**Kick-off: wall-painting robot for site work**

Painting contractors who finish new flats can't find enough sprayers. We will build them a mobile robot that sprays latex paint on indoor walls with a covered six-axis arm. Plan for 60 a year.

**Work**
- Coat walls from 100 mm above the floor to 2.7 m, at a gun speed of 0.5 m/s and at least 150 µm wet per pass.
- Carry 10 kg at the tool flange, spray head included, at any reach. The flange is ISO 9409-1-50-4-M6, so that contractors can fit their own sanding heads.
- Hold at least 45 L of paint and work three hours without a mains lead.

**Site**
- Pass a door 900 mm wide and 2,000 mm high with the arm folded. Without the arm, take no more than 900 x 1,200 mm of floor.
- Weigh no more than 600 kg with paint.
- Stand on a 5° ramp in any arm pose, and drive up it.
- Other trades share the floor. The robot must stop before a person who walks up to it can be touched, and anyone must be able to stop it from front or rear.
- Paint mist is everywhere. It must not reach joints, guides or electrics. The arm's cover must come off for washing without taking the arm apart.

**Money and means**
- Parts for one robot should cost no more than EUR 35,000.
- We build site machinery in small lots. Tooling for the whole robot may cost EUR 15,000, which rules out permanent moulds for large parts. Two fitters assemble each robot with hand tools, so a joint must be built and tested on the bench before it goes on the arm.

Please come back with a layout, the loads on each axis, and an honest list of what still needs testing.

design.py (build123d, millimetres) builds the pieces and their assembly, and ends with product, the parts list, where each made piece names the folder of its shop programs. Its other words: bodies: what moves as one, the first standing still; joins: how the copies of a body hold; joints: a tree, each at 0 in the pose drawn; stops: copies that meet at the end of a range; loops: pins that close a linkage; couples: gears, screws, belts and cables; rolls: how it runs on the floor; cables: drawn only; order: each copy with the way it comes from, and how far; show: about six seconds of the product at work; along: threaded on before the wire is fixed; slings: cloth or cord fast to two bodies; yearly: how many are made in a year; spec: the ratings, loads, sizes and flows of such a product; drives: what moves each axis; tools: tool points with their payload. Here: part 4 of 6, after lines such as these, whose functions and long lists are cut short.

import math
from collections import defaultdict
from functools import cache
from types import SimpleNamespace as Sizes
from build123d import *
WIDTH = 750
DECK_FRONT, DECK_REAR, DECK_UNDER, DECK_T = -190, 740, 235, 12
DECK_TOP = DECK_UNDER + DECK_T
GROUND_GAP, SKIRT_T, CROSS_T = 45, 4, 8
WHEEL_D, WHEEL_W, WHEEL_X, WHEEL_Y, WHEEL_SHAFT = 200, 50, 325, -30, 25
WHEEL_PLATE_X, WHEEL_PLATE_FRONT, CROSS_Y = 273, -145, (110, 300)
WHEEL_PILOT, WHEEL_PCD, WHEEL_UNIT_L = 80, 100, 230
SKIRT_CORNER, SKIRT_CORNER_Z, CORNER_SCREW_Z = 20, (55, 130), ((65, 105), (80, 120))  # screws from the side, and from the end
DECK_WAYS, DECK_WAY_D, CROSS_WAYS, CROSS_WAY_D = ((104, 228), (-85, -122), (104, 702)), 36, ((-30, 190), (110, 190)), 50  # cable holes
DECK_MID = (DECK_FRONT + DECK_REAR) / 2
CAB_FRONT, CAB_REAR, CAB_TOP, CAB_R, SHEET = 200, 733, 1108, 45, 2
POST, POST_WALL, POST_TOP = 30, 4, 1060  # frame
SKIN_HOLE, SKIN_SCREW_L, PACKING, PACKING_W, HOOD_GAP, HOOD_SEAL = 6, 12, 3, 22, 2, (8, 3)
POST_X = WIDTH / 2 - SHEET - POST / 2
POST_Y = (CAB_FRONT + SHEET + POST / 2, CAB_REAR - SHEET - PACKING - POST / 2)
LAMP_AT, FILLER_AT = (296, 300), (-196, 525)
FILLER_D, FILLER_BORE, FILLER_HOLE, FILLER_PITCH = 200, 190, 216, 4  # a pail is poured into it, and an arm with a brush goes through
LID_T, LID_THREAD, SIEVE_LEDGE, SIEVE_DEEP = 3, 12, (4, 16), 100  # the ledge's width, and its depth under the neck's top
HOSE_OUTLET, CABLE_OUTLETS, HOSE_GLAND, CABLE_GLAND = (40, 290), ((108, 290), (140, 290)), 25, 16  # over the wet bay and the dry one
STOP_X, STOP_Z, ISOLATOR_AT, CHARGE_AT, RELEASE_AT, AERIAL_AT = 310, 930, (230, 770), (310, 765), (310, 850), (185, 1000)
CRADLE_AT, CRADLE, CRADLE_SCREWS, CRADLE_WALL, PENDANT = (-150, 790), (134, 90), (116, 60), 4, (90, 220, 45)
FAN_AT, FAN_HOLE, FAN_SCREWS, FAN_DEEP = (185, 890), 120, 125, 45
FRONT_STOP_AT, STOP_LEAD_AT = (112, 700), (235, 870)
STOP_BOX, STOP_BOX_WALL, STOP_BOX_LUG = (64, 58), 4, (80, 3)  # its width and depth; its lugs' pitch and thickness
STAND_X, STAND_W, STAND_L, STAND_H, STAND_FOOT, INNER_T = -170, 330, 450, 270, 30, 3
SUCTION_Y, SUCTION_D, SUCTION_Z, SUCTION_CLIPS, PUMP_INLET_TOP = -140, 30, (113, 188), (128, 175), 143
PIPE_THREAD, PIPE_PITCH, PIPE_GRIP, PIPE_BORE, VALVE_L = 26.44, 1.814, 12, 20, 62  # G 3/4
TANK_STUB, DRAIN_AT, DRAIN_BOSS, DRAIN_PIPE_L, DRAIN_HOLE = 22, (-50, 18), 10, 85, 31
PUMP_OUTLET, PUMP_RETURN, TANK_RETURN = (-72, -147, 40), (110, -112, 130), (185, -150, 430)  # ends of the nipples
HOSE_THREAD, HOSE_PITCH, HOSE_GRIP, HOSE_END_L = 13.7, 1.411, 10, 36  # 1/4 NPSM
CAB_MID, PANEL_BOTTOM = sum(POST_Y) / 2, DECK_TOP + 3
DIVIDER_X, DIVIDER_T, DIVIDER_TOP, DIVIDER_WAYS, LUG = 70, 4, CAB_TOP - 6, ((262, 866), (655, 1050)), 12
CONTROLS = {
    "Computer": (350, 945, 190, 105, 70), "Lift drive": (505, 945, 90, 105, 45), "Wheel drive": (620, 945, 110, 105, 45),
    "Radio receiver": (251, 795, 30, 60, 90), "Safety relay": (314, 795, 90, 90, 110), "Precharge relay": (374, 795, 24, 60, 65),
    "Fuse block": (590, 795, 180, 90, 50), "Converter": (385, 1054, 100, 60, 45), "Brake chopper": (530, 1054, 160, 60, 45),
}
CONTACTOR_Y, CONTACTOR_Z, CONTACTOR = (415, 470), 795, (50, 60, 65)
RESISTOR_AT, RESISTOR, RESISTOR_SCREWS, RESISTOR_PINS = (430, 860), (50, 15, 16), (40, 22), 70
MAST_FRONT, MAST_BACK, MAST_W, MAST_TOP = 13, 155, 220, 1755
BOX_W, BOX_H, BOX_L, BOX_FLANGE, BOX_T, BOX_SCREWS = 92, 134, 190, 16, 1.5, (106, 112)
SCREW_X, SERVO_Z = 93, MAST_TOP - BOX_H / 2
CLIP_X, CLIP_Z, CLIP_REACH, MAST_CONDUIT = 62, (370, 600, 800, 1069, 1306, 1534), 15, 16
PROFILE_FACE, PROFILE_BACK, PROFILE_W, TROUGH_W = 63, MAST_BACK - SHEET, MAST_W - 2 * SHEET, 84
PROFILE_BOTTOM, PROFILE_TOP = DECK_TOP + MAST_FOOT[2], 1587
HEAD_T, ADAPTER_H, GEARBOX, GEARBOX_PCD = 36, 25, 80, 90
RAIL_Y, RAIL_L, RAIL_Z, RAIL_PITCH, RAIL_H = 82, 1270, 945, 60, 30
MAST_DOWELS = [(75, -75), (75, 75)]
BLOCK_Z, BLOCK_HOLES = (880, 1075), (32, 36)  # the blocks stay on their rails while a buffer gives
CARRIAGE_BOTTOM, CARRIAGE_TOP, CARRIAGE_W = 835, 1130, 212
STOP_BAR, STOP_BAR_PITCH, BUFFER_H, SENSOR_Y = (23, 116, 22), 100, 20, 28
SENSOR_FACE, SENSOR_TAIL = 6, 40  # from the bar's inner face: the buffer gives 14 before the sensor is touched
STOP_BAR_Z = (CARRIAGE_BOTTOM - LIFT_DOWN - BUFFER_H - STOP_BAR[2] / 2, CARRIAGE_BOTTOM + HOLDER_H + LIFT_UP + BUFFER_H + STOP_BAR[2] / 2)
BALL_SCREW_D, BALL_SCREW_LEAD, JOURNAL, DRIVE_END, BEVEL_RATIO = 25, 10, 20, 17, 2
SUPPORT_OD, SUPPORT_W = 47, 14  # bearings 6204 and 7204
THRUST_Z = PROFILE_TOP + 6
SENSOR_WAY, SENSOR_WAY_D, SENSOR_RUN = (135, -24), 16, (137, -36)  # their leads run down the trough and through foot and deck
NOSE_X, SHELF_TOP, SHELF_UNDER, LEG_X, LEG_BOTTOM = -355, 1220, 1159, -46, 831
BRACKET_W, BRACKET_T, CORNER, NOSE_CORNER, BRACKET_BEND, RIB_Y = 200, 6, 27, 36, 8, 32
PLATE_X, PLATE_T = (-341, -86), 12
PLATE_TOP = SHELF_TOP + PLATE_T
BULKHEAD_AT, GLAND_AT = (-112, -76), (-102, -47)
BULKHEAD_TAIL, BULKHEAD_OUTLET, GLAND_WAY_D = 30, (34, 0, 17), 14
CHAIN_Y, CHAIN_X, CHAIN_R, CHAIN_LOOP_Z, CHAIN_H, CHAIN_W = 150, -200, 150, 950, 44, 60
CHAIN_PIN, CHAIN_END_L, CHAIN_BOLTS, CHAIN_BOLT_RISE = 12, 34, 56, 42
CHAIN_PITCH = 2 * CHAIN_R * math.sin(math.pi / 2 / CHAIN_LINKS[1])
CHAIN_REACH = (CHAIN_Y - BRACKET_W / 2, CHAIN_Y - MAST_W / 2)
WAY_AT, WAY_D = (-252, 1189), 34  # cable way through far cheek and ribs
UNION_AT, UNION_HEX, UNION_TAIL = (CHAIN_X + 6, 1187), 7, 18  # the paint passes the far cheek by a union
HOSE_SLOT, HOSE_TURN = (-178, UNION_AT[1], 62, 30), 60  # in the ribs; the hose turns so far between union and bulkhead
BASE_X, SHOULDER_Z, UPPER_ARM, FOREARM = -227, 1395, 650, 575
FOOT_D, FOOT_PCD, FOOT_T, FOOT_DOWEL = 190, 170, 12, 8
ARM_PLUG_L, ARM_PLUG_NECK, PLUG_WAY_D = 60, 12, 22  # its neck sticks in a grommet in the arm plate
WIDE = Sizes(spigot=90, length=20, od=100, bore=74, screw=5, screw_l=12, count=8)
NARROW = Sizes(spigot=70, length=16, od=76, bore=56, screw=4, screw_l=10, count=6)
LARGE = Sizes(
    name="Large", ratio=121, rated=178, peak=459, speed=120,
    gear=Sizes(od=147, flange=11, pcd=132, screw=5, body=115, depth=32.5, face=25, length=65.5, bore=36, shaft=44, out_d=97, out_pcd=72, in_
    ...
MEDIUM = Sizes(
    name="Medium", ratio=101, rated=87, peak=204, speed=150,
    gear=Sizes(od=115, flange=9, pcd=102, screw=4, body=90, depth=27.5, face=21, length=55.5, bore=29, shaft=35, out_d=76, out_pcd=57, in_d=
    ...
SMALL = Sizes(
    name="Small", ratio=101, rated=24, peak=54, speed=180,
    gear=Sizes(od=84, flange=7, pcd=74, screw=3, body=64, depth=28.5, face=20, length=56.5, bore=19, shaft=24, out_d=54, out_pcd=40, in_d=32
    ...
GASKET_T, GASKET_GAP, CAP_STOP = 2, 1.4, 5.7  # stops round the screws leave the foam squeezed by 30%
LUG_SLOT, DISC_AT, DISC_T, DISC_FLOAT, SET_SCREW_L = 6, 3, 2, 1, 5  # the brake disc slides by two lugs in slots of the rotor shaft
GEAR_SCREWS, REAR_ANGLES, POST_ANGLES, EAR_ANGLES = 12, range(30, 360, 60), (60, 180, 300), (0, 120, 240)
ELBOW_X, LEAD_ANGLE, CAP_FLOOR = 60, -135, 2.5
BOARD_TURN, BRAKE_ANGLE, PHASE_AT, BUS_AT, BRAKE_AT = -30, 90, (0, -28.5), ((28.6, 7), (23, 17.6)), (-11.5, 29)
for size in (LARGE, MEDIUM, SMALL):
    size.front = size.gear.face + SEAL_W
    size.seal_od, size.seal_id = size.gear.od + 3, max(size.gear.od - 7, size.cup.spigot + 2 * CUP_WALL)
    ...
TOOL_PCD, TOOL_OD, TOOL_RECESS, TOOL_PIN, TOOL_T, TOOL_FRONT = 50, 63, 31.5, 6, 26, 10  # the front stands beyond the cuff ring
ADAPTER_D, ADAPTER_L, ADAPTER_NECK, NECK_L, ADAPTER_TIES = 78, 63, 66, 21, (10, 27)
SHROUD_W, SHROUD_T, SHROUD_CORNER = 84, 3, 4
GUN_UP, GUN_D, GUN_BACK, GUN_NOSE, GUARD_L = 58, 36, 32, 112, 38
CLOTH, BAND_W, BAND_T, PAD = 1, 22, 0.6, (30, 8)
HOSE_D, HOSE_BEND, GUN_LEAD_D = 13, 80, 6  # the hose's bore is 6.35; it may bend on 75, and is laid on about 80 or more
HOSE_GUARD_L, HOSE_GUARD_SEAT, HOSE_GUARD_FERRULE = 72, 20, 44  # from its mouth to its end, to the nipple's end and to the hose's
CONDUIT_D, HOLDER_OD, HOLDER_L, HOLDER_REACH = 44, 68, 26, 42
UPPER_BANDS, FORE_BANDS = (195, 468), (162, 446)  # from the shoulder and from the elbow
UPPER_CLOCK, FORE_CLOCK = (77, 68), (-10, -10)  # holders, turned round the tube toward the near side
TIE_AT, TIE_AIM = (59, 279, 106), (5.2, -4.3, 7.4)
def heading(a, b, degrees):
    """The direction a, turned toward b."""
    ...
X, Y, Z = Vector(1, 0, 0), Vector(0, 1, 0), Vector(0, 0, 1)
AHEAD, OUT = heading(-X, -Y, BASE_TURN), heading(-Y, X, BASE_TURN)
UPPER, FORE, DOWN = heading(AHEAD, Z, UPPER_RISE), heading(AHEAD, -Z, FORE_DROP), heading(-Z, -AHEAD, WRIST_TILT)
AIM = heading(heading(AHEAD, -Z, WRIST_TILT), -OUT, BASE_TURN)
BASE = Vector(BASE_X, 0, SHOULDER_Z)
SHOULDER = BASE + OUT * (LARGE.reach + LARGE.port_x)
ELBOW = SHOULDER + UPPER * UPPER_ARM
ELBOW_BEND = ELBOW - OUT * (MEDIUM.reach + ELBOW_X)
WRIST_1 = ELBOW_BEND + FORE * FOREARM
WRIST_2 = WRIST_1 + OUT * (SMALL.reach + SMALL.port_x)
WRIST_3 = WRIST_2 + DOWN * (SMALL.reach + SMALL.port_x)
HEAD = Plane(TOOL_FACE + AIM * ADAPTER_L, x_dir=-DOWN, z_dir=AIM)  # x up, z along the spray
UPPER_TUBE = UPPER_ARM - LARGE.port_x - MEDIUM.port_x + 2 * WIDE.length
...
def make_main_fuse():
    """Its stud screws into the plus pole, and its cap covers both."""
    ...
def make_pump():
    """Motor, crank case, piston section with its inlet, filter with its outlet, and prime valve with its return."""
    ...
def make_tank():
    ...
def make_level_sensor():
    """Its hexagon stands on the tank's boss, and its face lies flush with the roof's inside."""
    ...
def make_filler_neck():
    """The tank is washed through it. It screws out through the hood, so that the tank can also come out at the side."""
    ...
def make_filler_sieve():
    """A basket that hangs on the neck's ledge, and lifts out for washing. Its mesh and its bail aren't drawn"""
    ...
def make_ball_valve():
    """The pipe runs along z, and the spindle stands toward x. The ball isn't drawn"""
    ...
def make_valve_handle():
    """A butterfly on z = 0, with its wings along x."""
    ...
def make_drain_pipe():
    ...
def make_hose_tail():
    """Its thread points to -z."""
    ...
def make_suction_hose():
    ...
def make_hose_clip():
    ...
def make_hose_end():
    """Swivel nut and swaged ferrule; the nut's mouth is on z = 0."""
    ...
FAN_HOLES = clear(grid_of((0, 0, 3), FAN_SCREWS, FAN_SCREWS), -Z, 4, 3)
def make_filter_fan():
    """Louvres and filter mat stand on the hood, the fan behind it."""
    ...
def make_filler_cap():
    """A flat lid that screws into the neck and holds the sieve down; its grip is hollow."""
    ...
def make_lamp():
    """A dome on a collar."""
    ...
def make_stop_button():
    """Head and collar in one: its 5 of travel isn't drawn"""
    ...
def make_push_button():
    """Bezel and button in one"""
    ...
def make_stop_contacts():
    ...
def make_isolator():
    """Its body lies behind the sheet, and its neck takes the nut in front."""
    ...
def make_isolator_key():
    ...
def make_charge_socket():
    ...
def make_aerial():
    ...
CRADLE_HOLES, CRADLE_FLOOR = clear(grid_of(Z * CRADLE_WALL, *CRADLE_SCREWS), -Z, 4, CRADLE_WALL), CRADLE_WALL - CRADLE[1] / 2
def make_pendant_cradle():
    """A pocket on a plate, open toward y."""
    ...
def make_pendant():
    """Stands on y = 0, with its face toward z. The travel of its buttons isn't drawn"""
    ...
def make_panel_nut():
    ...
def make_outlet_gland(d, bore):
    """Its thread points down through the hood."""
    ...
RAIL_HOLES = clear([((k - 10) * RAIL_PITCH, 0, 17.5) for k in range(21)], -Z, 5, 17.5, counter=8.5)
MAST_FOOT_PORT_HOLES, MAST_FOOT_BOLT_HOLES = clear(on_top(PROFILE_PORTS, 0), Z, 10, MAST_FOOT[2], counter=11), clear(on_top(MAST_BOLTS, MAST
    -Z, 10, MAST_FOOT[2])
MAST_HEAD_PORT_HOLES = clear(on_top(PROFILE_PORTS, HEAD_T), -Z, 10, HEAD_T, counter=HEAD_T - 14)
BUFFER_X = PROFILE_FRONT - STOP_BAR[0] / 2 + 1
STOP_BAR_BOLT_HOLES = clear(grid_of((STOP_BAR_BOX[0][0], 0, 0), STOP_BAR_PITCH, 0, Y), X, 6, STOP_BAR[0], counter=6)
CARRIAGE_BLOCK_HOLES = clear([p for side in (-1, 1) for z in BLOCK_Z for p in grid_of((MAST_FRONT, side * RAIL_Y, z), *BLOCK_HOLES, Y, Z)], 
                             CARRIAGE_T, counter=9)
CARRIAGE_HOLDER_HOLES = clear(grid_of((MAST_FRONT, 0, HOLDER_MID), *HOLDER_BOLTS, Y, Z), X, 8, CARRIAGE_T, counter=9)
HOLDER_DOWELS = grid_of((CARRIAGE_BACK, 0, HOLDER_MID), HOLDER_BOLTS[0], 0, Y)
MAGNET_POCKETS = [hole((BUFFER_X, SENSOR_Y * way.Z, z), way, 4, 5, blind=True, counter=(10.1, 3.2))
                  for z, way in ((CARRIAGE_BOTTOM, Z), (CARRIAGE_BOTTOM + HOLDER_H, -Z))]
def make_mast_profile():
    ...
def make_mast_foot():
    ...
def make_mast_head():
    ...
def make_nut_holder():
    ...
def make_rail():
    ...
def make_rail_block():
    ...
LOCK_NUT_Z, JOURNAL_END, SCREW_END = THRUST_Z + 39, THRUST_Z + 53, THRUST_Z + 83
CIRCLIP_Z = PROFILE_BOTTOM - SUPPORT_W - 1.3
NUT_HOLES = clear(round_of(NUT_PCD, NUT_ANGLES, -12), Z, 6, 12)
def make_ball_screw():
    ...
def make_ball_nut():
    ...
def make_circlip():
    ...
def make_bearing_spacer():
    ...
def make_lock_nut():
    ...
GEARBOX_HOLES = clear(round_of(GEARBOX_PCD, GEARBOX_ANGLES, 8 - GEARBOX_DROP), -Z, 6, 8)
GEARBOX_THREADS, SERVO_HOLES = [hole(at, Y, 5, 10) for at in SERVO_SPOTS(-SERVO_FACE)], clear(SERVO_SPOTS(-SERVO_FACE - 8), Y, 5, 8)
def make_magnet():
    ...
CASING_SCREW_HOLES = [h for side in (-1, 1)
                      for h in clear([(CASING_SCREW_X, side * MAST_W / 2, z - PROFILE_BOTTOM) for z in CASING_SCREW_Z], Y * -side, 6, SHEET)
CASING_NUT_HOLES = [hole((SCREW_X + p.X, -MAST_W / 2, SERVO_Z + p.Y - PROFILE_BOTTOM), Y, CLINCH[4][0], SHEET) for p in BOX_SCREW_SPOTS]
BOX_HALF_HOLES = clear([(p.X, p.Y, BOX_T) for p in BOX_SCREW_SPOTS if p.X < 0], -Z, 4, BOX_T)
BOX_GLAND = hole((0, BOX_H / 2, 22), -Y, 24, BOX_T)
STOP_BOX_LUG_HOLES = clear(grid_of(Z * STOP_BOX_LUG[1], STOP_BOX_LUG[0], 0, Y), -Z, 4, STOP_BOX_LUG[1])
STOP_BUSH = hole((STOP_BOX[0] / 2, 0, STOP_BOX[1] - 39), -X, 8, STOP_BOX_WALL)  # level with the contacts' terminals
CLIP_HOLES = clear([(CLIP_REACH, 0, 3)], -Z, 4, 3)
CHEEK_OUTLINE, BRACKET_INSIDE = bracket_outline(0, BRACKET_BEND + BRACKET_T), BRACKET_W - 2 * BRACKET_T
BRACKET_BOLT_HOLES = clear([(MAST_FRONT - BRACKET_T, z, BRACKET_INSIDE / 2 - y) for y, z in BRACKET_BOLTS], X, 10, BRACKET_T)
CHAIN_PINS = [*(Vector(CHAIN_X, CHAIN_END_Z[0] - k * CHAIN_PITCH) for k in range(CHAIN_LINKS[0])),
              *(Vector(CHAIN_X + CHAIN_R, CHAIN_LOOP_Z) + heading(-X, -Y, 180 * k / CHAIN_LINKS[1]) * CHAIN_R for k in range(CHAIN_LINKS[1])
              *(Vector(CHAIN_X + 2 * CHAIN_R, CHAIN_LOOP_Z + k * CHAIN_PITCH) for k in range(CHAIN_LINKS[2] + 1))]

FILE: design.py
def side_plates(pin, way, length, outer, clear_of=()):
    """A link's two plates from a pin on: outer ones with holes, or inner ones with pins."""
    z = CHAIN_W / 2 - (4 if outer else 8.3)
    with BuildSketch() as plate:
        with Locations(Plane(pin, x_dir=way, z_dir=Z)):
            Circle(CHAIN_H / 2)
            Rectangle(length, CHAIN_H - 4, align=(Align.MIN, Align.CENTER))
            if outer:
                Circle(CHAIN_PIN / 2 + 0.1, mode=Mode.SUBTRACT)
        for other in clear_of:
            with Locations(other):
                Circle(CHAIN_H / 2 + 0.5, mode=Mode.SUBTRACT)
    for side in (-1, 1):
        extrude(Plane.XY.offset(side * z) * plate.sketch, 4, dir=Z * side)
        if not outer:
            rod(pin + Z * (side * z), Z * side, CHAIN_PIN, 8)


def make_chain_link():
    """From its holes at the origin to its pins along x. Its stops and the catches of its cross bars aren't drawn"""
    ends = (X * 0, X * CHAIN_PITCH)
    with BuildPart() as link:
        with Locations(ends[1] / 2), GridLocations(1, CHAIN_H - 4, 1, 2):  # cross bars
            Box(18, 4, CHAIN_W)
        side_plates(ends[0], X, CHAIN_PITCH - 12, True, ends[1:])
        side_plates(ends[1], -X, CHAIN_PITCH - 12, False, ends[:1])
    return link.part


def chain_end_holes(reach):
    return clear(grid_of((0, CHAIN_BOLT_RISE, reach - 4), CHAIN_BOLTS, 0), Z, 4, 4)


def chain_end(reach, outer):
    """An end link over its pin, with a foot that lies reach from the chain's middle."""
    low, r = CHAIN_END_L - 9, CHAIN_H / 2
    with BuildPart() as end:
        block(((-r, low, -CHAIN_W / 2), (r, CHAIN_END_L, reach)))
        block(((-CHAIN_BOLTS / 2 - 8, low, reach - 4), (CHAIN_BOLTS / 2 + 8, CHAIN_BOLT_RISE + 8, reach)))
        side_plates(X * 0, Y, CHAIN_END_L, outer)
        block(((4 - r, low, 8.3 - CHAIN_W / 2), (r - 4, CHAIN_END_L, CHAIN_W / 2 - 8.3)), Mode.SUBTRACT)
        block(((4 - r, CHAIN_END_L, 0), (r - 4, CHAIN_BOLT_RISE + 8, reach)), Mode.SUBTRACT)
        drill(chain_end_holes(reach))
    return end.part


# ================================================================ where each copy stands, and the order of assembly
PLACES, BODIES, JOINS, ORDER, SCREWS = defaultdict(list), defaultdict(list, frame=[]), [], [], {}
STANDARD = {"Cap screw": "ISO4762", "Button screw": "ISO7380", "Sunk screw": "ISO10642", "Set screw": "ISO4026", "Hex bolt": "ISO4017"}


def xyz(v):
    return [round(c, 4) + 0.0 for c in v]


def frame(at=(0, 0, 0), x=X, z=Z):
    return Plane(at, x_dir=x, z_dir=z)


def within(outer, at=(0, 0, 0), x=X, z=Z):
    """A frame that is given in another frame's coordinates."""
    return frame(outer.from_local_coords(Vector(at)), turn_to(outer, x), turn_to(outer, z))


def turn_to(plane, way):
    return plane.x_dir * way.X + plane.y_dir * way.Y + plane.z_dir * way.Z


def copy(name, place, body="frame"):
    PLACES[name].append(place.location)
    BODIES[body].append(f"{name}-{len(PLACES[name])}")
    return BODIES[body][-1]


def join(kind, first, *others):
    JOINS.extend([first, other, kind] for other in others)


class Bench:
    """The steps of the whole robot, or of a group that is built aside."""

    def __init__(self, name=None):
        self.name, self.steps = name, [] if name else ORDER

    def put(self, copies, way=None, travel=0, **how):
        self.steps.append({"put": copies, **({"from": xyz(way), "travel": travel} if travel else how)})
        return copies

    def fit(self, name, place, way=None, travel=0, body="frame", **how):
        return self.put([copy(name, place, body)], way, travel, **how)[0]

    def take(self, group, way=None, travel=0, **how):
        ORDER.append({"group": group.name, "steps": group.steps})
        self.put(["@" + group.name], way, travel, **how)

    def clinch(self, sheet, d, spots, way):
        """A nut in each hole of a sheet, from the side that way points to."""
        nuts = [copy(f"Clinch nut M{d}", Plane(at, z_dir=way)) for at in spots]
        join("press", sheet, *self.put(nuts, way, 10))

    def screw(self, kind, length, holes, place, body="frame", travel=0, path=None, then=None):
        """A screw in each hole; those that point the same way go in together. All are set in medium threadlocker"""
        rows = defaultdict(list)
        for h in holes:
            name = f"{kind} M{h.screw}x{length}"
            SCREWS[name] = kind, h.screw, length
            seat = h.at + h.way * (h.counter[1] if h.counter else SUNK_BELOW if h.sink else 0)
            rows[tuple(xyz(turn_to(place, -h.way)))].append(copy(name, within(place, seat, Plane(seat, z_dir=h.way).x_dir, -h.way), body))
        for way, copies in rows.items():
            out = travel or length + 2 + round(max(h.counter[1] if h.counter else 0 for h in holes))
            if path or then:
                self.put(copies, path=path or [xyz(Vector(way) * out), xyz(then)])
            else:
                self.put(copies, way, out)
        return [name for copies in rows.values() for name in copies]


robot, ORIGIN, ON_DECK = Bench(), frame(), frame(Z * DECK_TOP)


def across(y, x=0):
    """A frame for what lies in x and up, with z toward the viewer."""
    return frame((x, y, 0), X, -Y)

def build_chassis():
    deck = robot.fit("Deck", frame(Z * DECK_UNDER))
    plates = [robot.fit("Wheel plate", frame(X * x, Y, X), -Z, 30) for x in (-WHEEL_PLATE_X - DECK_T, WHEEL_PLATE_X)]
    join("weld", deck, *plates)
    for y in CROSS_Y:
        join("weld", robot.fit("Cross plate", across(y + CROSS_T / 2), -Z, 200), deck, *plates)
    posts = [robot.fit("Post", frame((side * POST_X, POST_Y[rear], DECK_TOP), way), Z, 30)
             for side, rear, way in ((1, 1, X), (-1, 1, Y), (-1, 0, -X), (1, 0, -Y))]
    divider = robot.fit("Divider", frame(X * DIVIDER_X, Y, X), Z, 30)
    join("weld", deck, divider, *posts)
    z = POST_TOP - POST / 2
    for side, ends in ((1, (0, 3)), (-1, (1, 2))):
        join("weld", robot.fit("Side rail", frame((side * POST_X, POST_Y[0] + POST / 2, z), Z, Y), Z, 40), *(posts[k] for k in ends))
    for y, ends in zip(POST_Y, ((2, 3), (0, 1))):
        join("weld", robot.fit("Cross rail", frame((POST / 2 - POST_X, y, z), Y, X), Z, 40), divider, *(posts[k] for k in ends))
    for x, y in DECK_WAYS:
        robot.fit("Deck grommet", frame((x, y, DECK_UNDER)), in_place="opened")
    for x, z in CROSS_WAYS:
        robot.fit("Cross plate grommet", frame((x, CROSS_Y[0] - CROSS_T / 2, z), X, Y), in_place="opened")
    for way in DIVIDER_WAYS:
        robot.fit("Divider grommet", frame((DIVIDER_X, *way), Y, X), in_place="opened")
    robot.fit("Sensor grommet", frame((*SENSOR_WAY, DECK_UNDER)), in_place="opened")
    for under in SCANNERS:
        robot.fit("Scanner", under, -Z, 200)
        robot.screw("Cap screw", 16, SCANNER_HOLES, under)
    for side, name in ((-1, "left"), (1, "right")):
        hub, body = frame((side * WHEEL_PLATE_X, WHEEL_Y, WHEEL_D / 2), Y, X * side), f"{name} wheel"
        robot.put([copy("Wheel unit", hub), copy("Wheel shaft", hub, body)], path=[[-side * (HUB_Z + WHEEL_W + 2), 0, 0], [0, 0, -120]])
        robot.screw("Cap screw", 20, clear(round_of(WHEEL_PCD, WHEEL_ANGLES, DECK_T), -Z, 8, DECK_T), hub)
        robot.fit("Drive wheel", hub.offset(HUB_Z), hub.z_dir, WHEEL_W + 5, body)
        robot.fit("End washer", hub.offset(HUB_Z + WHEEL_W), hub.z_dir, 30, body)
        robot.screw("Cap screw", 20, clear([Z * (HUB_Z + WHEEL_W + 4)], -Z, 8, 4), hub, body)
    for (x, y), name in zip(CASTORS, ("left", "right")):
        top = frame((x, y, DECK_UNDER))
        robot.put([copy("Castor plate", top), copy("Castor fork", top, f"{name} fork"),
                   copy("Castor wheel", within(top, CASTOR_AXLE, Y, X), f"{name} castor")], -Z, 240)
        for side, holes in ((-1, CASTOR_PLATE_HOLES[:2]), (1, CASTOR_PLATE_HOLES[2:])):
            robot.screw("Hex bolt", 16, holes, top, path=[[0, 0, -18], [side * 15, 0, 0], [0, 0, -220]])
    for name, plate, half, ways in (("Side skirt", SIDE_SKIRT, DECK_HALF.X, (-X, X)), ("End skirt", END_SKIRT, DECK_HALF.Y, (-Y, Y))):
        for side, way in zip((-1, 1), ways):
            face = frame(Y * DECK_MID + way * half, Z.cross(way), way)
            robot.fit(name, face, way, 30)
            if plate is SIDE_SKIRT:
                corner = Y * DECK_MID + (DECK_HALF - Vector(1, 1) * (SKIRT_CORNER / 2)) * side
                robot.fit("Skirt corner", frame(corner + Z * SKIRT_CORNER_Z[0], way), Y * side, 40)
            robot.screw("Button screw", 12, plate.holes, face)


def by_the_side(face, inward):
    """The way behind the hood: off the sheet, past the post and out at the nearer side."""
    return [xyz(face.z_dir * -(inward + (PACKING if face.z_dir.Y > 0 else 0))), [math.copysign(WIDTH / 2, face.origin.X), 0, 0]]


def panel_mount(name, face, contacts=None):
    """A device in a 22 mm hole, with its nut and contacts behind the sheet."""
    robot.fit(name, face, face.z_dir, 30)
    robot.fit("Panel nut", face.offset(-SHEET - 6), path=by_the_side(face, POST + 2))
    if contacts:
        robot.fit(contacts, face, path=by_the_side(face, 17))


def ball_valve(bench, place, is_open):
    """The valve, and the hose tail at its far end."""
    handle = within(place, (28, 0, VALVE_L / 2), Z if is_open else Y, X)
    bench.put([copy("Ball valve", place), copy("Valve handle", handle)])
    bench.fit("Hose tail", place.offset(VALVE_L), place.z_dir, 30)
    return bench


PUMP_HOSE_END = frame(WET_BAY + Z * DECK_TOP + Vector(PUMP_OUTLET) + Y * HOSE_GRIP, X, -Y)
RESISTOR_FRAME, LEVEL_FRAME = frame((DIVIDER_X + DIVIDER_T, *RESISTOR_AT), Y, X), frame(WET_BAY + Z * TANK_Z + LEVEL_SEAT)
STOP_OUTLET = frame((STOP_LEAD_AT[0], CAB_FRONT, STOP_LEAD_AT[1]), X, -Y)
STOP_BOX_FRAME = frame((FRONT_STOP_AT[0], -MAST_W / 2, FRONT_STOP_AT[1]), X, -Y)
FRONT_STOP = within(STOP_BOX_FRAME, Z * STOP_BOX[1], Y)


def on_back(at):
    return frame((at[0], CAB_REAR, at[1]), -X, Y)


def build_cabinet():
    dry, wet = frame(DRY_BAY + Z * DECK_TOP), frame(WET_BAY + Z * DECK_TOP)
    robot.fit("Battery", dry, Z, 850)
    robot.screw("Cap screw", 16, BATTERY_HOLES, dry)
    robot.fit("Main fuse", within(dry, PLUS_POLE), Z, 30)
    for name, (y, z, _, h, _) in [*CONTROLS.items(), *(("Contactor", (y, CONTACTOR_Z, *CONTACTOR)) for y in CONTACTOR_Y)]:
        spot = frame((DIVIDER_X + DIVIDER_T, y, z), Y, X)
        robot.fit(name, spot, *((Z, 100) if z + h / 2 > POST_TOP - POST else (X, 320)))
        robot.screw("Cap screw", 8, unit_holes(h), spot)
    robot.fit("Precharge resistor", RESISTOR_FRAME, X, 320)
    robot.screw("Cap screw", 6, RESISTOR_HOLES, RESISTOR_FRAME)
    pump = robot.fit("Pump", wet, Z, 850)
    robot.screw("Cap screw", 16, PUMP_HOLES, wet)
    robot.fit("Hose end", PUMP_HOSE_END, path=[[0, -HOSE_GRIP - 2, 0], [0, 0, 800]])
    inlet = within(wet, Y * SUCTION_Y)
    hose = robot.fit("Suction hose", inlet, Z, 40)
    clips = [robot.fit("Hose clip", inlet.offset(z), Z, 70) for z in SUCTION_CLIPS]
    robot.take(ball_valve(Bench("shut-off valve"), within(inlet, Z * (STAND_H + PIPE_GRIP - TANK_STUB), -X, -Z), True), Z, 40)
    join("clamp", hose, pump, "Hose tail-1", *clips)
    stand, place, top = Bench("tank stand"), within(wet, Y * (STAND_L / 2), X, -Y), wet.offset(STAND_H)
    stand.clinch(stand.fit("Tank stand", place), 6, [top.from_local_coords(p - Z * INNER_T) for p in TANK_BOLTS], -Z)
    robot.take(stand, path=[[0, 0, STAND_H], [-450, 0, 0]])
    robot.screw("Cap screw", 12, STAND_FOOT_HOLES, place, path=[[0, 0, 400], [-450, 0, 0]])
    robot.fit("Tank", top, path=[[0, 0, TANK_STUB + 2], [-450, 0, 0]])
    robot.screw("Cap screw", 16, TANK_HOLES, top)
    robot.fit("Level sensor", LEVEL_FRAME, Z, 30)
    hood, place = Bench("hood"), frame(X * (-HOOD_W / 2), Y, X)
    hood.fit("Hood", place)
    hood.fit("Lamp", frame((*LAMP_AT, CAB_TOP)), Z, 30)
    hood.fit("Panel nut", frame((*LAMP_AT, CAB_TOP - SHEET - 6)), -Z, 20)
    hood.fit("Filler grommet", frame((*FILLER_AT, CAB_TOP - SHEET)), in_place="opened")
    for name, at in (("Hose gland", HOSE_OUTLET), *(("Cable gland", at) for at in CABLE_OUTLETS)):
        hood.fit(name, frame((*at, CAB_TOP)), Z, 20)
        hood.fit(f"{name} nut", frame((*at, CAB_TOP - SHEET), X, -Z), -Z, 20)
    robot.take(hood, Z, 900)
    robot.screw("Flanged screw", SKIN_SCREW_L, HOOD_FRONT_SCREWS, place)
    for way in (-X, X):
        robot.fit("Packing strip", frame(way * POST_X + Y * (POST_Y[1] + POST / 2) + Z * DECK_TOP, -X, Y), way, POST)
    robot.screw("Flanged screw", SKIN_SCREW_L, HOOD_REAR_SCREWS, place)
    robot.fit("Drain grommet", frame((DRAIN.X, CAB_FRONT, DRAIN.Z), X, Y), in_place="opened")
    drain = frame(DRAIN + Y * PIPE_GRIP, Z, -Y)
    robot.fit("Drain pipe", drain, -Y, DRAIN_PIPE_L)
    robot.take(ball_valve(Bench("drain cock"), drain.offset(DRAIN_PIPE_L - PIPE_GRIP), False), -Y, 30)
    cradle, isolator = on_back(CRADLE_AT), on_back(ISOLATOR_AT)
    for name, face, holes in (("Filter fan", on_back(FAN_AT), FAN_HOLES), ("Pendant cradle", cradle, CRADLE_HOLES)):
        robot.fit(name, face, Y, FAN_DEEP + 5)
        robot.screw("Button screw", 10, holes, face, travel=25)
        robot.put([copy("Nut M4", within(face, (h.at.X, h.at.Y, -SHEET), X, -Z)) for h in holes], path=by_the_side(face, FAN_DEEP + 2))
    join("rests", robot.fit("Pendant", within(cradle, (0, CRADLE_FLOOR, CRADLE_WALL + 0.5)), Z, CRADLE[1]), "Pendant cradle-1")
    panel_mount("Aerial", on_back(AERIAL_AT))
    panel_mount("Release button", on_back(RELEASE_AT), "Release button contacts")
    robot.fit("Isolator", isolator, path=by_the_side(isolator, 47))
    for name in ("Panel nut", "Isolator key"):
        robot.fit(name, isolator, Y, 20)
    panel_mount("Charge socket", on_back(CHARGE_AT))
    robot.fit("Cable gland", STOP_OUTLET, -Y, 30)
    robot.fit("Cable gland nut", STOP_OUTLET.offset(-SHEET - 5), path=by_the_side(STOP_OUTLET, POST + 2))
    for face in map(on_back, REAR_STOPS):
        panel_mount("Stop button", face, "Stop contacts")
    neck = within(top, NECK_AT)
    robot.fit("Filler neck", neck, Z, NECK_TOP - NECK_BOTTOM)
    robot.fit("Filler sieve", neck.offset(NECK_TOP - SIEVE_LEDGE[1]), Z, SIEVE_DEEP + 30)
    robot.fit("Filler cap", neck.offset(NECK_TOP), Z, 20)
    for way, name in ((-X, "left"), (X, "right")):
        side, inside = Bench(f"{name} side"), frame(Y * CAB_MID + way * (FRAME_W / 2), Y, X)
        cover = side.fit("Side panel", inside.offset(min(0, way.X * SHEET)))
        join("glue", cover, side.fit("Hood seal", inside.offset(min(0, -way.X * HOOD_SEAL[1])), -way, 10))
        robot.take(side, way, 30)
        robot.screw("Flanged screw", SKIN_SCREW_L, SIDE_PANEL.holes, frame(inside.origin, Z.cross(way), way))
    face = frame(Y * (CAB_REAR - SHEET), -X, Y)
    robot.fit("Door", face, Y, 30)
    robot.screw("Flanged screw", SKIN_SCREW_L, DOOR_SCREW_HOLES, face)


def bearing(bench, name, place, way, inner_body, outer_body):
    return bench.put([copy(f"{name} inner ring", place, inner_body), copy(f"{name} outer ring", place, outer_body)], way, 130)


MAST_FRAME, SCREW_AXIS, GEARBOX_FRAME = frame(Z * PROFILE_BOTTOM), frame(X * SCREW_X), frame((SCREW_X, 0, SERVO_Z))
BOX_FRAME = frame((SCREW_X, -MAST_W / 2, SERVO_Z), X, -Y)


def build_mast():
    mast = Bench("mast")
    profile = mast.fit("Mast profile", MAST_FRAME)
    for z, way in ((PROFILE_BOTTOM, -Z), (PROFILE_TOP, Z)):
        join("press", profile, *mast.put([copy("Mast dowel", frame(at - Z * 10)) for at in on_top(MAST_DOWELS, z)], way, 20))
    for side in (-1, 1):
        rail = frame((PROFILE_FACE, side * RAIL_Y, RAIL_Z), Z, -X)
        mast.fit("Rail", rail, -X, 30)
        mast.screw("Cap screw", 20, RAIL_HOLES, rail)
        for z in BLOCK_Z:
            mast.fit("Rail block", within(rail, X * (z - RAIL_Z)), Z, PROFILE_TOP - z + 50, "carriage")
    drive, nut = Bench("ball screw"), SCREW_AXIS.offset(CARRIAGE_BOTTOM)
    screw, _ = drive.put([copy("Ball screw", SCREW_AXIS, "lift screw"), copy("Ball nut", nut, "carriage")])
    holder = drive.fit("Nut holder", ORIGIN, Z, SCREW_END - CARRIAGE_BOTTOM + 10, "carriage")
    for h in MAGNET_POCKETS:
        join("glue", holder, drive.fit("Magnet", frame(h.at + h.way * h.counter[1], X, -h.way), -h.way, 20, "carriage"))
    join("press", holder, *drive.put([copy("Mast dowel", frame(at - X * 10, Y, X), "carriage") for at in HOLDER_DOWELS], -X, 20))
    drive.screw("Cap screw", 25, NUT_HOLES, nut, "carriage")
    join("press", screw, bearing(drive, "Floating bearing", SCREW_AXIS.offset(PROFILE_BOTTOM - SUPPORT_W), -Z, "lift screw", "frame")[0])
    drive.fit("Circlip", SCREW_AXIS.offset(CIRCLIP_Z + 0.05), body="lift screw", in_place="opened")
    mast.take(drive, -X, 120)
    mast.fit("Mast foot", ON_DECK, -Z, 40)
    mast.screw("Cap screw", 30, MAST_FOOT_PORT_HOLES, ON_DECK)
    head = frame(Z * PROFILE_TOP)
    mast.fit("Mast head", head, Z, 110)
    mast.screw("Cap screw", 30, MAST_HEAD_PORT_HOLES, head)
    for k in range(2):
        bearing(mast, "Thrust bearing", SCREW_AXIS.offset(THRUST_Z + k * SUPPORT_W), Z, "lift screw", "frame")
    mast.fit("Bearing spacer", SCREW_AXIS.offset(THRUST_Z + 2 * SUPPORT_W), Z, 70, "lift screw")
    mast.fit("Lock nut", SCREW_AXIS.offset(LOCK_NUT_Z), Z, 60, "lift screw")
    mast.fit("Screw key", SCREW_AXIS, X, 20, "lift screw")
    mast.fit("Gearbox ring", SCREW_AXIS.offset(PROFILE_TOP + HEAD_T), Z, 70)
    mast.put([copy("Gearbox", GEARBOX_FRAME), copy("Gearbox output", GEARBOX_FRAME, "lift screw"),
              copy("Gearbox input", GEARBOX_FRAME, "lift motor")], Z, 60)
    mast.screw("Cap screw", 45, GEARBOX_HOLES, GEARBOX_FRAME)
    for z, up in zip(STOP_BAR_Z, (Z, -Z)):
        bar, place = Bench(f"stop bar at {z:g}"), frame(Z * z, X, up)
        bar.fit("Stop bar", place)
        bar.fit("Buffer", within(place, (BUFFER_X, 0, STOP_BAR[2] / 2)), up, 30)
        bar.fit("Limit sensor", within(place, (BUFFER_X, SENSOR_Y, STOP_BAR[2] / 2)), up, SENSOR_TAIL + 5)
        bar.fit("Sensor nut", within(place, (BUFFER_X, SENSOR_Y, -STOP_BAR[2] / 2), Y, -Z), -up, 25)
        mast.take(bar, -X, 50)
        mast.screw("Cap screw", 30, STOP_BAR_BOLT_HOLES, place)
    carriage = mast.fit("Carriage", ORIGIN, -X, 40, "carriage")
    mast.screw("Cap screw", 16, CARRIAGE_BLOCK_HOLES, ORIGIN, "carriage")
    mast.screw("Cap screw", 25, CARRIAGE_HOLDER_HOLES, ORIGIN, "carriage")
    casing = Bench("casing")
    channel = casing.fit("Mast casing", MAST_FRAME)
    casing.clinch(channel, 4, [MAST_FRAME.from_local_coords(h.at + Y * SHEET) for h in CASING_NUT_HOLES], Y)
    join("weld", channel, casing.fit("Mast lid", frame(Z * (MAST_TOP - SHEET)), Z, 20))
    mast.take(casing, X, 160)
    mast.screw("Button screw", 12, CASING_SCREW_HOLES, MAST_FRAME)
    mast.put([copy("Servo", GEARBOX_FRAME), copy("Servo shaft", GEARBOX_FRAME, "lift motor")], -Y, 60)
    mast.screw("Cap screw", 16, SERVO_HOLES, GEARBOX_FRAME)
    box, under = Bench("head box"), within(BOX_FRAME, x=-X)
    halves = box.fit("Head box top", BOX_FRAME), box.fit("Head box bottom", under, -Z, 150)
    join("weld", *halves)
    join("weld", box.fit("Head box end", BOX_FRAME.offset(BOX_L - BOX_T), -Y, 20), *halves)
    box.fit("Head box grommet", within(under, BOX_GLAND.at, X, BOX_GLAND.way), -Z, 10)
    mast.take(box, -Y, BOX_L)
    for half in (BOX_FRAME, under):
        mast.screw("Button screw", 6, BOX_HALF_HOLES, half)
    for z in CLIP_Z:
        clip = frame((CLIP_X, -MAST_W / 2, z), X, -Y)
        mast.fit("Conduit clip", clip, -Y, 20)
        mast.screw("Button screw", 12, CLIP_HOLES, clip)
    stop = Bench("front stop")
    case = stop.fit("Stop box", STOP_BOX_FRAME)
    stop.fit("Stop button", FRONT_STOP, -Y, 30)
    stop.fit("Panel nut", FRONT_STOP.offset(-STOP_BOX_WALL - 6), Y, STOP_BOX[1])
    stop.fit("Stop contacts", FRONT_STOP, Y, STOP_BOX[1])
    join("press", case, stop.fit("Stop box bush", within(STOP_BOX_FRAME, STOP_BUSH.at, Y, STOP_BUSH.way), X, 10))
    mast.take(stop, -Y, 20)
    mast.screw("Button screw", 12, STOP_BOX_LUG_HOLES, STOP_BOX_FRAME)
    join("glue", mast.fit("Lower bellows", ORIGIN, -X, 40), "Mast foot-1")
    join("glue", mast.fit("Upper bellows", ORIGIN, -X, 40), "Mast lid-1")
    join("glue", carriage, "Lower bellows-1", "Upper bellows-1")
    robot.take(mast, Z, 60)
    robot.screw("Cap screw", 35, MAST_FOOT_BOLT_HOLES, ON_DECK)


BULKHEAD_WAY = heading(-X, -Y, 37)
BULKHEAD_FRAME = frame((*BULKHEAD_AT, PLATE_TOP), BULKHEAD_WAY)
GUARD_FRAME = within(BULKHEAD_FRAME, Vector(BULKHEAD_OUTLET) - X * HOSE_GUARD_SEAT, Y, X)
HOSE_ELBOW_FRAME = frame((*BULKHEAD_AT, PLATE_TOP - BULKHEAD_TAIL + HOSE_GRIP), heading(Y, -X, HOSE_TURN), -Z)
UNION_FRAME = frame((UNION_AT[0], BRACKET_W / 2, UNION_AT[1]), -Z, Y)
CHAIN_HOSE_END = UNION_FRAME.offset(UNION_HEX + UNION_TAIL - HOSE_GRIP)
LINK_HOSE_END = within(UNION_FRAME, Z * (HOSE_GRIP - BRACKET_T - UNION_TAIL), X, -Z)


def build_bracket():
    bracket, place = Bench("bracket"), across(BRACKET_INSIDE / 2)
    spine = bracket.fit("Bracket spine", place, body="carriage")
    for side in (-1, 1):
        join("weld", spine, bracket.fit("Bracket rib", across(side * RIB_Y + BRACKET_T / 2), Y * side, 100, "carriage"))
    for name, y, way in (("Near cheek", -BRACKET_INSIDE / 2, -Y), ("Far cheek", BRACKET_W / 2, Y)):
        join("weld", spine, bracket.fit(name, across(y), way, 20, "carriage"))
    plate = bracket.fit("Arm plate", frame(Z * SHELF_TOP), Z, 20, "carriage")
    join("weld", plate, spine, "Near cheek-1", "Far cheek-1")
    for y in (-RIB_Y, RIB_Y, (BRACKET_W - BRACKET_T) / 2):
        bracket.fit("Bracket grommet", frame((WAY_AT[0], y - BRACKET_T / 2, WAY_AT[1]), X, Y), body="carriage", in_place="opened")
    for y in (-RIB_Y, RIB_Y):
        bracket.fit("Hose grommet", frame((HOSE_SLOT[0], y - BRACKET_T / 2, HOSE_SLOT[1]), X, Y), body="carriage", in_place="opened")
    bracket.fit("Union", UNION_FRAME, Y, 40, "carriage")
    bracket.fit("Hose end", LINK_HOSE_END, body="carriage", path=[[0, -HOSE_GRIP - 2, 0], [0, 0, -80]])
    join("press", spine, bracket.fit("Spine bush", frame((*GLAND_AT, SHELF_TOP - BRACKET_T)), -Z, 20, "carriage"))
    robot.take(bracket, -X, 60)
    robot.screw("Cap screw", 25, BRACKET_BOLT_HOLES, place, "carriage")
    chain = across(CHAIN_Y)
    ends = [within(chain, pin) for pin in (CHAIN_PINS[0], CHAIN_PINS[-1])]
    for name, place, reach, length, body in zip(("Moving chain end", "Fixed chain end"), ends, CHAIN_REACH, (10, 12), ("carriage", "frame")):
        robot.fit(name, place, Y, 40, body)
        robot.screw("Button screw", length, chain_end_holes(reach), place, body, 70)
    for k, (a, b) in enumerate(zip(CHAIN_PINS, CHAIN_PINS[1:]), 1):  # each link is sprung open over the pins of the one before
        robot.fit("Chain link", within(chain, a, b - a), body=f"link {k}", in_place="opened")
    robot.fit("Hose elbow", CHAIN_HOSE_END, body="carriage", path=[[0, HOSE_GRIP + 2, 0], [0, 0, 80]])
    robot.fit("Bulkhead", BULKHEAD_FRAME, Z, 40, "carriage")
    robot.fit("Hose elbow", HOSE_ELBOW_FRAME, -Z, 60, "carriage")
    robot.fit("Gland", frame((*GLAND_AT, PLATE_TOP)), Z, 20, "carriage")
    for at in round_of(FOOT_PCD, DOWEL_ANGLES, PLATE_TOP - 10):
        join("press", plate, robot.fit("Foot dowel", frame(at + X * BASE_X), Z, 20, "carriage"))


def arm_joint(name, size, centre, output, port, clock, housing_body, output_body):
    """clock: the way in which the radial holes of its output are turned."""
    place = frame(centre - output * size.port_z, port, output)
    return Sizes(name=name, size=size, centre=centre, place=place, out=frame(place.origin, clock, output), housing=housing_body, output=output_body,
                 rotor=f"{name} rotor", parts={})


J1 = arm_joint("base", LARGE, BASE, -Z, OUT, X, "turret", "carriage")
J2 = arm_joint("shoulder", LARGE, SHOULDER, -OUT, UPPER, -Z, "upper arm", "turret")
J3 = arm_joint("elbow", MEDIUM, ELBOW, -OUT, -UPPER, -FORE, "upper arm", "forearm")
J4 = arm_joint("wrist pitch", SMALL, WRIST_1, OUT, -FORE, DOWN, "forearm", "wrist 1")
J5 = arm_joint("wrist yaw", SMALL, WRIST_2, DOWN, -OUT, AIM, "wrist 1", "wrist 2")
J6 = arm_joint("tool roll", SMALL, WRIST_3, AIM, -DOWN, -DOWN, "wrist 2", "tool")
ARM = (J1, J2, J3, J4, J5, J6)
FOOT_FRAME, ELBOW_FRAME = frame((BASE_X, 0, PLATE_TOP)), frame(ELBOW_BEND, OUT, FORE)
UPPER_TUBE_FRAME = frame(SHOULDER + UPPER * (LARGE.port_x - WIDE.length), -OUT, UPPER)
FORE_TUBE_FRAME = frame(ELBOW_BEND + FORE * (ELBOW_X - NARROW.length), OUT, FORE)


def build_joint(joint):
    """One joint, built on the bench up to its board."""
    j, place, front, rear = joint.size, joint.place, joint.place.z_dir, -joint.place.z_dir
    bench, shaft, output, pcb = (Bench(f"{joint.name} {what}") for what in ("joint", "rotor shaft", "output", "board"))

    def part(name, body=joint.housing, at=place):
        joint.parts[name] = copy(f"{j.name} {name}", at, body)
        return joint.parts[name]

    case, = bench.put([part("housing")])
    join("glue", case, bench.put([part("stator"), part("windings")], rear, 70)[0])
    bench.put([part("gear case"), part("gear output", joint.output, joint.out), part("gear input", joint.rotor)], front, 80)
    bench.screw("Cap screw", j.gear.lengths[0], gear_holes(j), place, joint.housing, 40)
    hub, = shaft.put([part("rotor shaft", joint.rotor)])
    join("glue", hub, *shaft.put([part("rotor", joint.rotor)], rear, 85))
    bench.take(shaft, rear, 60)
    bench.screw("Cap screw", j.gear.lengths[2], shaft_holes(j), place, joint.rotor, 85)
    plate, = bench.put([part("bearing plate")], rear, 50)
    bushes = [part("cable bush", at=within(place, (j.way_r, 0, j.plate_z))),
              part("lead bush", at=within(place, heading(X, Y, LEAD_ANGLE) * j.lead_r + Z * j.plate_z))]
    join("press", plate, *bench.put(bushes, rear, 20))
    bench.screw("Cap screw", j.rear_screw[1], plate_screw_holes(j), place, joint.housing)
    join("press", hub, bearing(bench, f"{j.name} bearing", place.offset(j.plate_z), rear, joint.rotor, joint.housing)[0])
    bench.put([part("brake"), part("brake disc", joint.rotor)], rear, 40)
    bench.screw("Cap screw", 8, ear_holes(j), place, joint.housing)
    join("press", case, *bench.put([part("lip seal")], front, 15))
    last = joint is J6
    flange = output.fit("Tool flange" if last else f"{j.name} output flange", joint.out, body=joint.output)
    tube, = output.put([part("cable tube", joint.output)], front, 190)
    join("glue", flange, tube)
    bench.take(output, front, 160)
    bench.screw("Cap screw", j.gear.lengths[1], TOOL_GEAR_HOLES if last else flange_holes(j), joint.out, joint.output, 45)
    # Each ring is set flush with the end of its shaft, 0.5 off its reader; with the rings off, the joint comes apart again
    for name, body, threads, seat in (("output ring", joint.output, output_ring_threads(j), j.tube_od), ("motor ring", joint.rotor, motor_ring_threads(j), j.hub_d)):
        bench.put([part(name, body)], rear, 15)
        tops = [h.way * -(seat / 2 + SET_SCREW_L) + Z * h.at.Z for h in threads]
        bench.screw("Set screw", SET_SCREW_L, [hole(at, h.way, 3, SET_SCREW_L, screw=3) for at, h in zip(tops, threads)], place, body, 20)
    bench.put([part("standoff", at=within(place, at, X, -Z)) for at in round_of(2 * j.post_r, POST_ANGLES, j.plate_z)], rear, 35)
    top = within(place, Z * j.board_z, heading(X, Y, BOARD_TURN), -Z)
    drive = pcb.fit(f"{j.name} board", top, body=joint.housing)
    for r, angle in reader_spots(j):
        join("solder", drive, pcb.fit("Encoder reader", within(place, round_of(2 * r, [angle], j.board_z)[0], heading(X, Y, angle)), front,
                                      10, joint.housing))
    if not last:
        pcb.fit(f"{j.name} board grommet", top, body=joint.housing, in_place="opened")
    bench.take(pcb, rear, 20)
    bench.screw("Cap screw", 6, board_holes(j), top, joint.housing)
    return bench


def close_joint(joint):
    """The cap goes on last, when the leads from its neighbours are threaded and screwed to the board."""
    j, place = joint.size, joint.place
    robot.fit(f"{j.name} gasket", place.offset(j.plate_z - GASKET_T), -place.z_dir, 45, joint.housing)
    robot.fit(f"{j.name} cap", place, -place.z_dir, 55, joint.housing)
    robot.screw("Cap screw", 8, cap_holes(j), place, joint.housing)


def pin_seam(port, place, z, body, spigot, side=X, **way_in):
    """A pin and radial screws through a cup or tube into the spigot, and the band that covers them."""
    *screws, pin = socket_holes(port, z + port.length / 2, side)
    join("press", spigot, robot.fit("Seam pin", within(place, pin.at + pin.way * SUNK_BELOW, Y, pin.way), turn_to(place, side), 20, body))
    robot.screw("Sunk screw", port.screw_l, screws, place, body, **way_in)
    robot.fit("Wide seam band" if port is WIDE else "Narrow seam band", place.offset(z), body=body, in_place="opened")


def pin_output(joint, spigot, **way_in):
    pin_seam(joint.size.cup, joint.out, joint.size.socket_z, joint.output, spigot, **way_in)

def build_arm():
    seat = robot.fit("Plug grommet", FOOT_FRAME.offset(-PLATE_T), body="carriage", in_place="opened")
    join("press", seat, robot.fit("Arm plug", FOOT_FRAME.offset(1.5 - ARM_PLUG_NECK), Z, 20, "carriage"))
    foot = robot.fit("Arm foot", FOOT_FRAME, Z, ARM_PLUG_L, "carriage")
    robot.screw("Cap screw", 20, FOOT_BOLT_HOLES, FOOT_FRAME, "carriage")
    robot.take(build_joint(J1), Z, 60)
    pin_output(J1, foot)
    robot.take(build_joint(J2), OUT, 60)
    pin_output(J2, J1.parts["housing"], travel=75, then=OUT * 300)
    robot.fit("Upper tube", UPPER_TUBE_FRAME, UPPER, 40, "upper arm")
    pin_seam(WIDE, UPPER_TUBE_FRAME, 0, "upper arm", J2.parts["housing"])
    robot.take(build_joint(J3), UPPER, 60)
    pin_seam(WIDE, UPPER_TUBE_FRAME, UPPER_TUBE - WIDE.length, "upper arm", J3.parts["housing"])
    elbow = robot.fit("Elbow", ELBOW_FRAME, -OUT, 40, "forearm")
    pin_output(J3, elbow)
    robot.fit("Forearm tube", FORE_TUBE_FRAME, FORE, 40, "forearm")
    pin_seam(NARROW, FORE_TUBE_FRAME, 0, "forearm", elbow, -X)
    robot.take(build_joint(J4), FORE, 60)
    pin_seam(NARROW, FORE_TUBE_FRAME, FORE_TUBE - NARROW.length, "forearm", J4.parts["housing"])
    for before, joint in ((J4, J5), (J5, J6)):
        robot.take(build_joint(joint), before.place.z_dir, 60)
        pin_output(before, joint.parts["housing"])
    for joint in ARM:
        close_joint(joint)
    join("glue", J6.parts["housing"], robot.fit("Cuff ring", J6.place, AIM, 40, "wrist 2"))


PANEL_BODIES = {"Turret panel": "turret", "Shoulder panel": "upper arm", "Near elbow panel": "upper arm", "Far elbow panel": "forearm",
                "Far wrist panel": "forearm", "Near wrist panel": "wrist 1", "Tool panel": "wrist 2"}
HOLDERS = []  # body, the centre of the ring, the conduit's direction, and the way off the tube


def about(centre, ahead, out, up):
    return centre + AHEAD * ahead + OUT * out + Z * up


TIE_WAY = about(Z * 0, *TIE_AIM).normalized()
TIE_FRAME = within(frame(about(BASE, *TIE_AT), -AHEAD + TIE_WAY * AHEAD.dot(TIE_WAY), TIE_WAY), X * (-GUN_LEAD_D / 2))


def build_dress():
    robot.fit("Hose guard", GUARD_FRAME, BULKHEAD_WAY, 30, "carriage")
    cloths = [("Skirt", SKIRT_FRAME, "carriage"), *((name, bag_frame(name), body) for name, body in PANEL_BODIES.items())]
    cloths.insert(3, ("Upper sleeve", UPPER_FRAME, "upper arm"))
    cloths.insert(6, ("Forearm sleeve", FORE_FRAME, "forearm"))
    panels = [robot.fit(name, place, body=body, in_place="opened") for name, place, body in cloths]
    # The panels are sewn into one cover, which is wrapped round the arm; it opens again, to reach caps and seams
    for a, b in zip(panels, panels[1:]):
        join("sew", a, b)
    for cover, (name, place, body) in zip(panels, cloths):
        join("sew", cover, robot.fit(f"{name} tape", place, body=body, in_place="opened"))
    # Each end is drawn tight on its seat by the cord in its hem
    for cord, k, seat in (("Skirt cord", 0, "Arm foot-1"), ("Cuff cord", -1, "Cuff ring-1")):
        join("tie", panels[k], robot.fit(cord, cloths[k][1], body=cloths[k][2], in_place="tied"))
        join("clamp", panels[k], seat)
    for name, body, start, link, spots, clocks, od in (("Upper", "upper arm", SHOULDER, UPPER, UPPER_BANDS, UPPER_CLOCK, UPPER_OD),
                                                       ("Forearm", "forearm", ELBOW_BEND, FORE, FORE_BANDS, FORE_CLOCK, FORE_OD)):
        join("clamp", f"{name} sleeve-1", f"{name} tube-1")
        for along, clock in zip(spots, clocks):
            side = heading(link.cross(OUT), OUT, clock)
            join("clamp", robot.fit(f"{name} band", frame(start + link * along, side, link), body=body, in_place="opened"), f"{name} sleeve-1")
            pad = frame(start + link * along + side * (od / 2 + CLOTH + PAD[1]), link.cross(side), side)
            robot.fit("Conduit holder", pad, side, 20, body)
            robot.screw("Button screw", 10, HOLDER_SCREW, pad, body)
            HOLDERS.append((body, pad.origin + side * HOLDER_REACH, link, side))
    for k, outward in ((0, -1), (3, 1)):
        body, centre, link, side = HOLDERS[k]
        join("glue", f"Conduit holder-{k + 1}",
             robot.fit("Conduit end", frame(centre, OUT, link * outward), body=body, path=[xyz(link * outward * (HOLDER_L + 1)), xyz(side * 120)]))
    robot.fit("Hose tie", TIE_FRAME, body="upper arm", in_place="tied")


GUN_GUARD = within(HEAD, X * GUN_UP + GUN_INLET - INLET_WAY * HOSE_GUARD_SEAT, Y, INLET_WAY)


def build_head():
    face, gun = HEAD.offset(-ADAPTER_L), within(HEAD, X * GUN_UP)
    join("press", "Tool flange-1", robot.fit("Tool pin", within(face, (TOOL_PCD / 2, 0, -6)), AIM, 20, "tool"))
    adapter = robot.fit("Tool adapter", face, AIM, 20, "tool")
    robot.screw("Cap screw", 50, ADAPTER_BOLT_HOLES, face, "tool")
    join("tie", adapter, *(robot.fit("Adapter tie", face.offset(z), body="tool", in_place="tied") for z in ADAPTER_TIES))
    shroud = Bench("shroud")
    join("weld", shroud.fit("Gun shroud", HEAD, body="tool"),
         shroud.fit("Shroud cheek", within(HEAD, Y * (SHROUD_W / 2), X, -Y), HEAD.y_dir, 20, "tool"))
    robot.take(shroud, AIM, 20)
    robot.fit("Gun holder", HEAD, AIM, 130, "tool")
    robot.screw("Cap screw", 40, GUN_HOLDER_BOLT_HOLES, HEAD, "tool")
    spray = robot.fit("Spray gun", gun, -DOWN, 100, "tool")
    join("clamp", spray, robot.fit("Gun cap", HEAD, -DOWN, 60, "tool"))
    robot.screw("Cap screw", 30, GUN_CAP_HOLES, HEAD, "tool")
    robot.fit("Hose guard", GUN_GUARD, GUN_GUARD.z_dir, 140, "tool")
    robot.fit("Tip guard", gun, AIM, 30, "tool")


for build in (build_chassis, build_cabinet, build_mast, build_bracket, build_arm, build_dress, build_head):
    build()


def copies(name, piece):
    return [place * piece for place in PLACES[name]]


if __name__ == "__main__":
    assembly = Compound(children=[
        *copies("Deck", make_deck()),  # Deck
        *copies("Wheel plate", make_wheel_plate()),  # Wheel plate
        *copies("Cross plate", make_cross_plate()),  # Cross plate
        *copies("Post", make_post()),  # Post
        *copies("Divider", make_divider()),  # Divider
        *copies("Side rail", make_side_rail()),  # Side rail
        *copies("Cross rail", make_cross_rail()),  # Cross rail
        *copies("Deck grommet", grommet(DECK_WAY_D, DECK_T)),  # Deck grommet
        *copies("Cross plate grommet", grommet(CROSS_WAY_D, CROSS_T)),  # Cross plate grommet
        *copies("Divider grommet", grommet(DECK_WAY_D, DIVIDER_T)),  # Divider grommet
        *copies("Sensor grommet", grommet(SENSOR_WAY_D, DECK_T)),  # Sensor grommet
        *copies("Scanner", make_scanner()),  # Scanner
        *copies("Cap screw M5x16", make_screw("Cap screw", 5, 16)),  # Cap screw M5x16
        *copies("Wheel unit", make_wheel_unit()),  # Wheel unit
        *copies("Wheel shaft", make_wheel_shaft()),  # Wheel shaft
        *copies("Cap screw M8x20", make_screw("Cap screw", 8, 20)),  # Cap screw M8x20
        *copies("Drive wheel", make_drive_wheel()),  # Drive wheel
        *copies("End washer", make_end_washer()),  # End washer
        *copies("Castor plate", make_castor_plate()),  # Castor plate
        *copies("Castor fork", make_castor_fork()),  # Castor fork
        *copies("Castor wheel", make_castor_wheel()),  # Castor wheel
        *copies("Hex bolt M10x16", make_screw("Hex bolt", 10, 16)),  # Hex bolt M10x16
        *copies("Side skirt", make_side_skirt()),  # Side skirt
        *copies("Skirt corner", make_skirt_corner()),  # Skirt corner
        *copies("Button screw M6x12", make_screw("Button screw", 6, 12)),  # Button screw M6x12
        *copies("End skirt", make_end_skirt()),  # End skirt
        *copies("Battery", make_battery()),  # Battery
        *copies("Cap screw M8x16", make_screw("Cap screw", 8, 16)),  # Cap screw M8x16
        *copies("Main fuse", make_main_fuse()),  # Main fuse
        *copies("Computer", make_control(*CONTROLS["Computer"][2:])),  # Computer
        *copies("Cap screw M4x8", make_screw("Cap screw", 4, 8)),  # Cap screw M4x8
        *copies("Lift drive", make_control(*CONTROLS["Lift drive"][2:])),  # Lift drive
        *copies("Wheel drive", make_control(*CONTROLS["Wheel drive"][2:])),  # Wheel drive
        *copies("Converter", make_control(*CONTROLS["Converter"][2:])),  # Converter
        *copies("Safety relay", make_control(*CONTROLS["Safety relay"][2:])),  # Safety relay
        *copies("Radio receiver", make_control(*CONTROLS["Radio receiver"][2:])),  # Radio receiver
        *copies("Precharge relay", make_control(*CONTROLS["Precharge relay"][2:])),  # Precharge relay
        *copies("Fuse block", make_control(*CONTROLS["Fuse block"][2:])),  # Fuse block
        *copies("Brake chopper", make_control(*CONTROLS["Brake chopper"][2:])),  # Brake chopper
        *copies("Contactor", make_control(*CONTACTOR)),  # Contactor
        *copies("Precharge resistor", make_precharge_resistor()),  # Precharge resistor
        *copies("Pump", make_pump()),  # Pump
        *copies("Hose end", make_hose_end()),  # Hose end
        *copies("Suction hose", make_suction_hose()),  # Suction hose
        *copies("Hose clip", make_hose_clip()),  # Hose clip
        *copies("Ball valve", make_ball_valve()),  # Ball valve
        *copies("Valve handle", make_valve_handle()),  # Valve handle
        *copies("Hose tail", make_hose_tail()),  # Hose tail
        *copies("Tank stand", make_tank_stand()),  # Tank stand
        *copies("Clinch nut M6", make_clinch_nut(6)),  # Clinch nut M6
        *copies("Cap screw M6x12", make_screw("Cap screw", 6, 12)),  # Cap screw M6x12
        *copies("Tank", make_tank()),  # Tank
        *copies("Cap screw M6x16", make_screw("Cap screw", 6, 16)),  # Cap screw M6x16
        *copies("Level sensor", make_level_sensor()),  # Level sensor
        *copies("Hood", make_hood()),  # Hood
        *copies("Lamp", make_lamp()),  # Lamp
        *copies("Panel nut", make_panel_nut()),  # Panel nut
        *copies("Filler grommet", grommet(FILLER_HOLE, SHEET, wall=(FILLER_HOLE - FILLER_D) / 2)),  # Filler grommet
        *copies("Hose gland", make_outlet_gland(HOSE_GLAND, HOSE_D)),  # Hose gland
        *copies("Hose gland nut", make_nut(HOSE_GLAND, 32, 5)),  # Hose gland nut
        *copies("Cable gland", make_outlet_gland(CABLE_GLAND, 9)),  # Cable gland
        *copies("Cable gland nut", make_nut(CABLE_GLAND, 22, 5)),  # Cable gland nut
        *copies("Button screw M4x6", make_screw("Button screw", 4, 6)),  # Button screw M4x6
        *copies("Flanged screw M4x12", make_screw("Flanged screw", 4, 12)),  # Flanged screw M4x12
        *copies("Packing strip", make_packing_strip()),  # Packing strip
        *copies("Drain grommet", grommet(DRAIN_HOLE, SHEET)),  # Drain grommet
        *copies("Drain pipe", make_drain_pipe()),  # Drain pipe
        *copies("Filter fan", make_filter_fan()),  # Filter fan
        *copies("Button screw M4x10", make_screw("Button screw", 4, 10)),  # Button screw M4x10
        *copies("Nut M4", make_nut(4, 7, 3.2)),  # Nut M4
        *copies("Pendant cradle", make_pendant_cradle()),  # Pendant cradle
        *copies("Pendant", make_pendant()),  # Pendant
        *copies("Aerial", make_aerial()),  # Aerial
        *copies("Release button", make_push_button()),  # Release button
        *copies("Release button contacts", make_stop_contacts()),  # Release button contacts
        *copies("Isolator", make_isolator()),  # Isolator
        *copies("Isolator key", make_isolator_key()),  # Isolator key
        *copies("Charge socket", make_charge_socket()),  # Charge socket
        *copies("Stop button", make_stop_button()),  # Stop button
        *copies("Stop contacts", make_stop_contacts()),  # Stop contacts
        *copies("Filler neck", make_filler_neck()),  # Filler neck
        *copies("Filler sieve", make_filler_sieve()),  # Filler sieve
        *copies("Filler cap", make_filler_cap()),  # Filler cap
        *copies("Side panel", make_side_panel()),  # Side panel
        *copies("Hood seal", make_hood_seal()),  # Hood seal
        *copies("Door", make_door()),  # Door
        *copies("Mast profile", make_mast_profile()),  # Mast profile
        *copies("Mast dowel", make_dowel(FOOT_DOWEL, 20)),  # Mast dowel
        *copies("Rail", make_rail()),  # Rail
        *copies("Cap screw M5x20", make_screw("Cap screw", 5, 20)),  # Cap screw M5x20
        *copies("Rail block", make_rail_block()),  # Rail block
        *copies("Ball screw", make_ball_screw()),  # Ball screw
        *copies("Ball nut", make_ball_nut()),  # Ball nut
        *copies("Nut holder", make_nut_holder()),  # Nut holder
        *copies("Magnet", make_magnet()),  # Magnet
        *copies("Cap screw M6x25", make_screw("Cap screw", 6, 25)),  # Cap screw M6x25
        *copies("Floating bearing inner ring", bearing_ring(JOURNAL, SUPPORT_OD, SUPPORT_W, outer=False)),  # Floating bearing inner ring
        *copies("Floating bearing outer ring", bearing_ring(JOURNAL, SUPPORT_OD, SUPPORT_W, outer=True)),  # Floating bearing outer ring
        *copies("Circlip", make_circlip()),  # Circlip
        *copies("Mast foot", make_mast_foot()),  # Mast foot
        *copies("Cap screw M10x30", make_screw("Cap screw", 10, 30)),  # Cap screw M10x30
        *copies("Mast head", make_mast_head()),  # Mast head
        *copies("Thrust bearing inner ring", bearing_ring(JOURNAL, SUPPORT_OD, SUPPORT_W, outer=False)),  # Thrust bearing inner ring
        *copies("Thrust bearing outer ring", bearing_ring(JOURNAL, SUPPORT_OD, SUPPORT_W, outer=True)),  # Thrust bearing outer ring
        *copies("Bearing spacer", make_bearing_spacer()),  # Bearing spacer
        *copies("Lock nut", make_lock_nut()),  # Lock nut
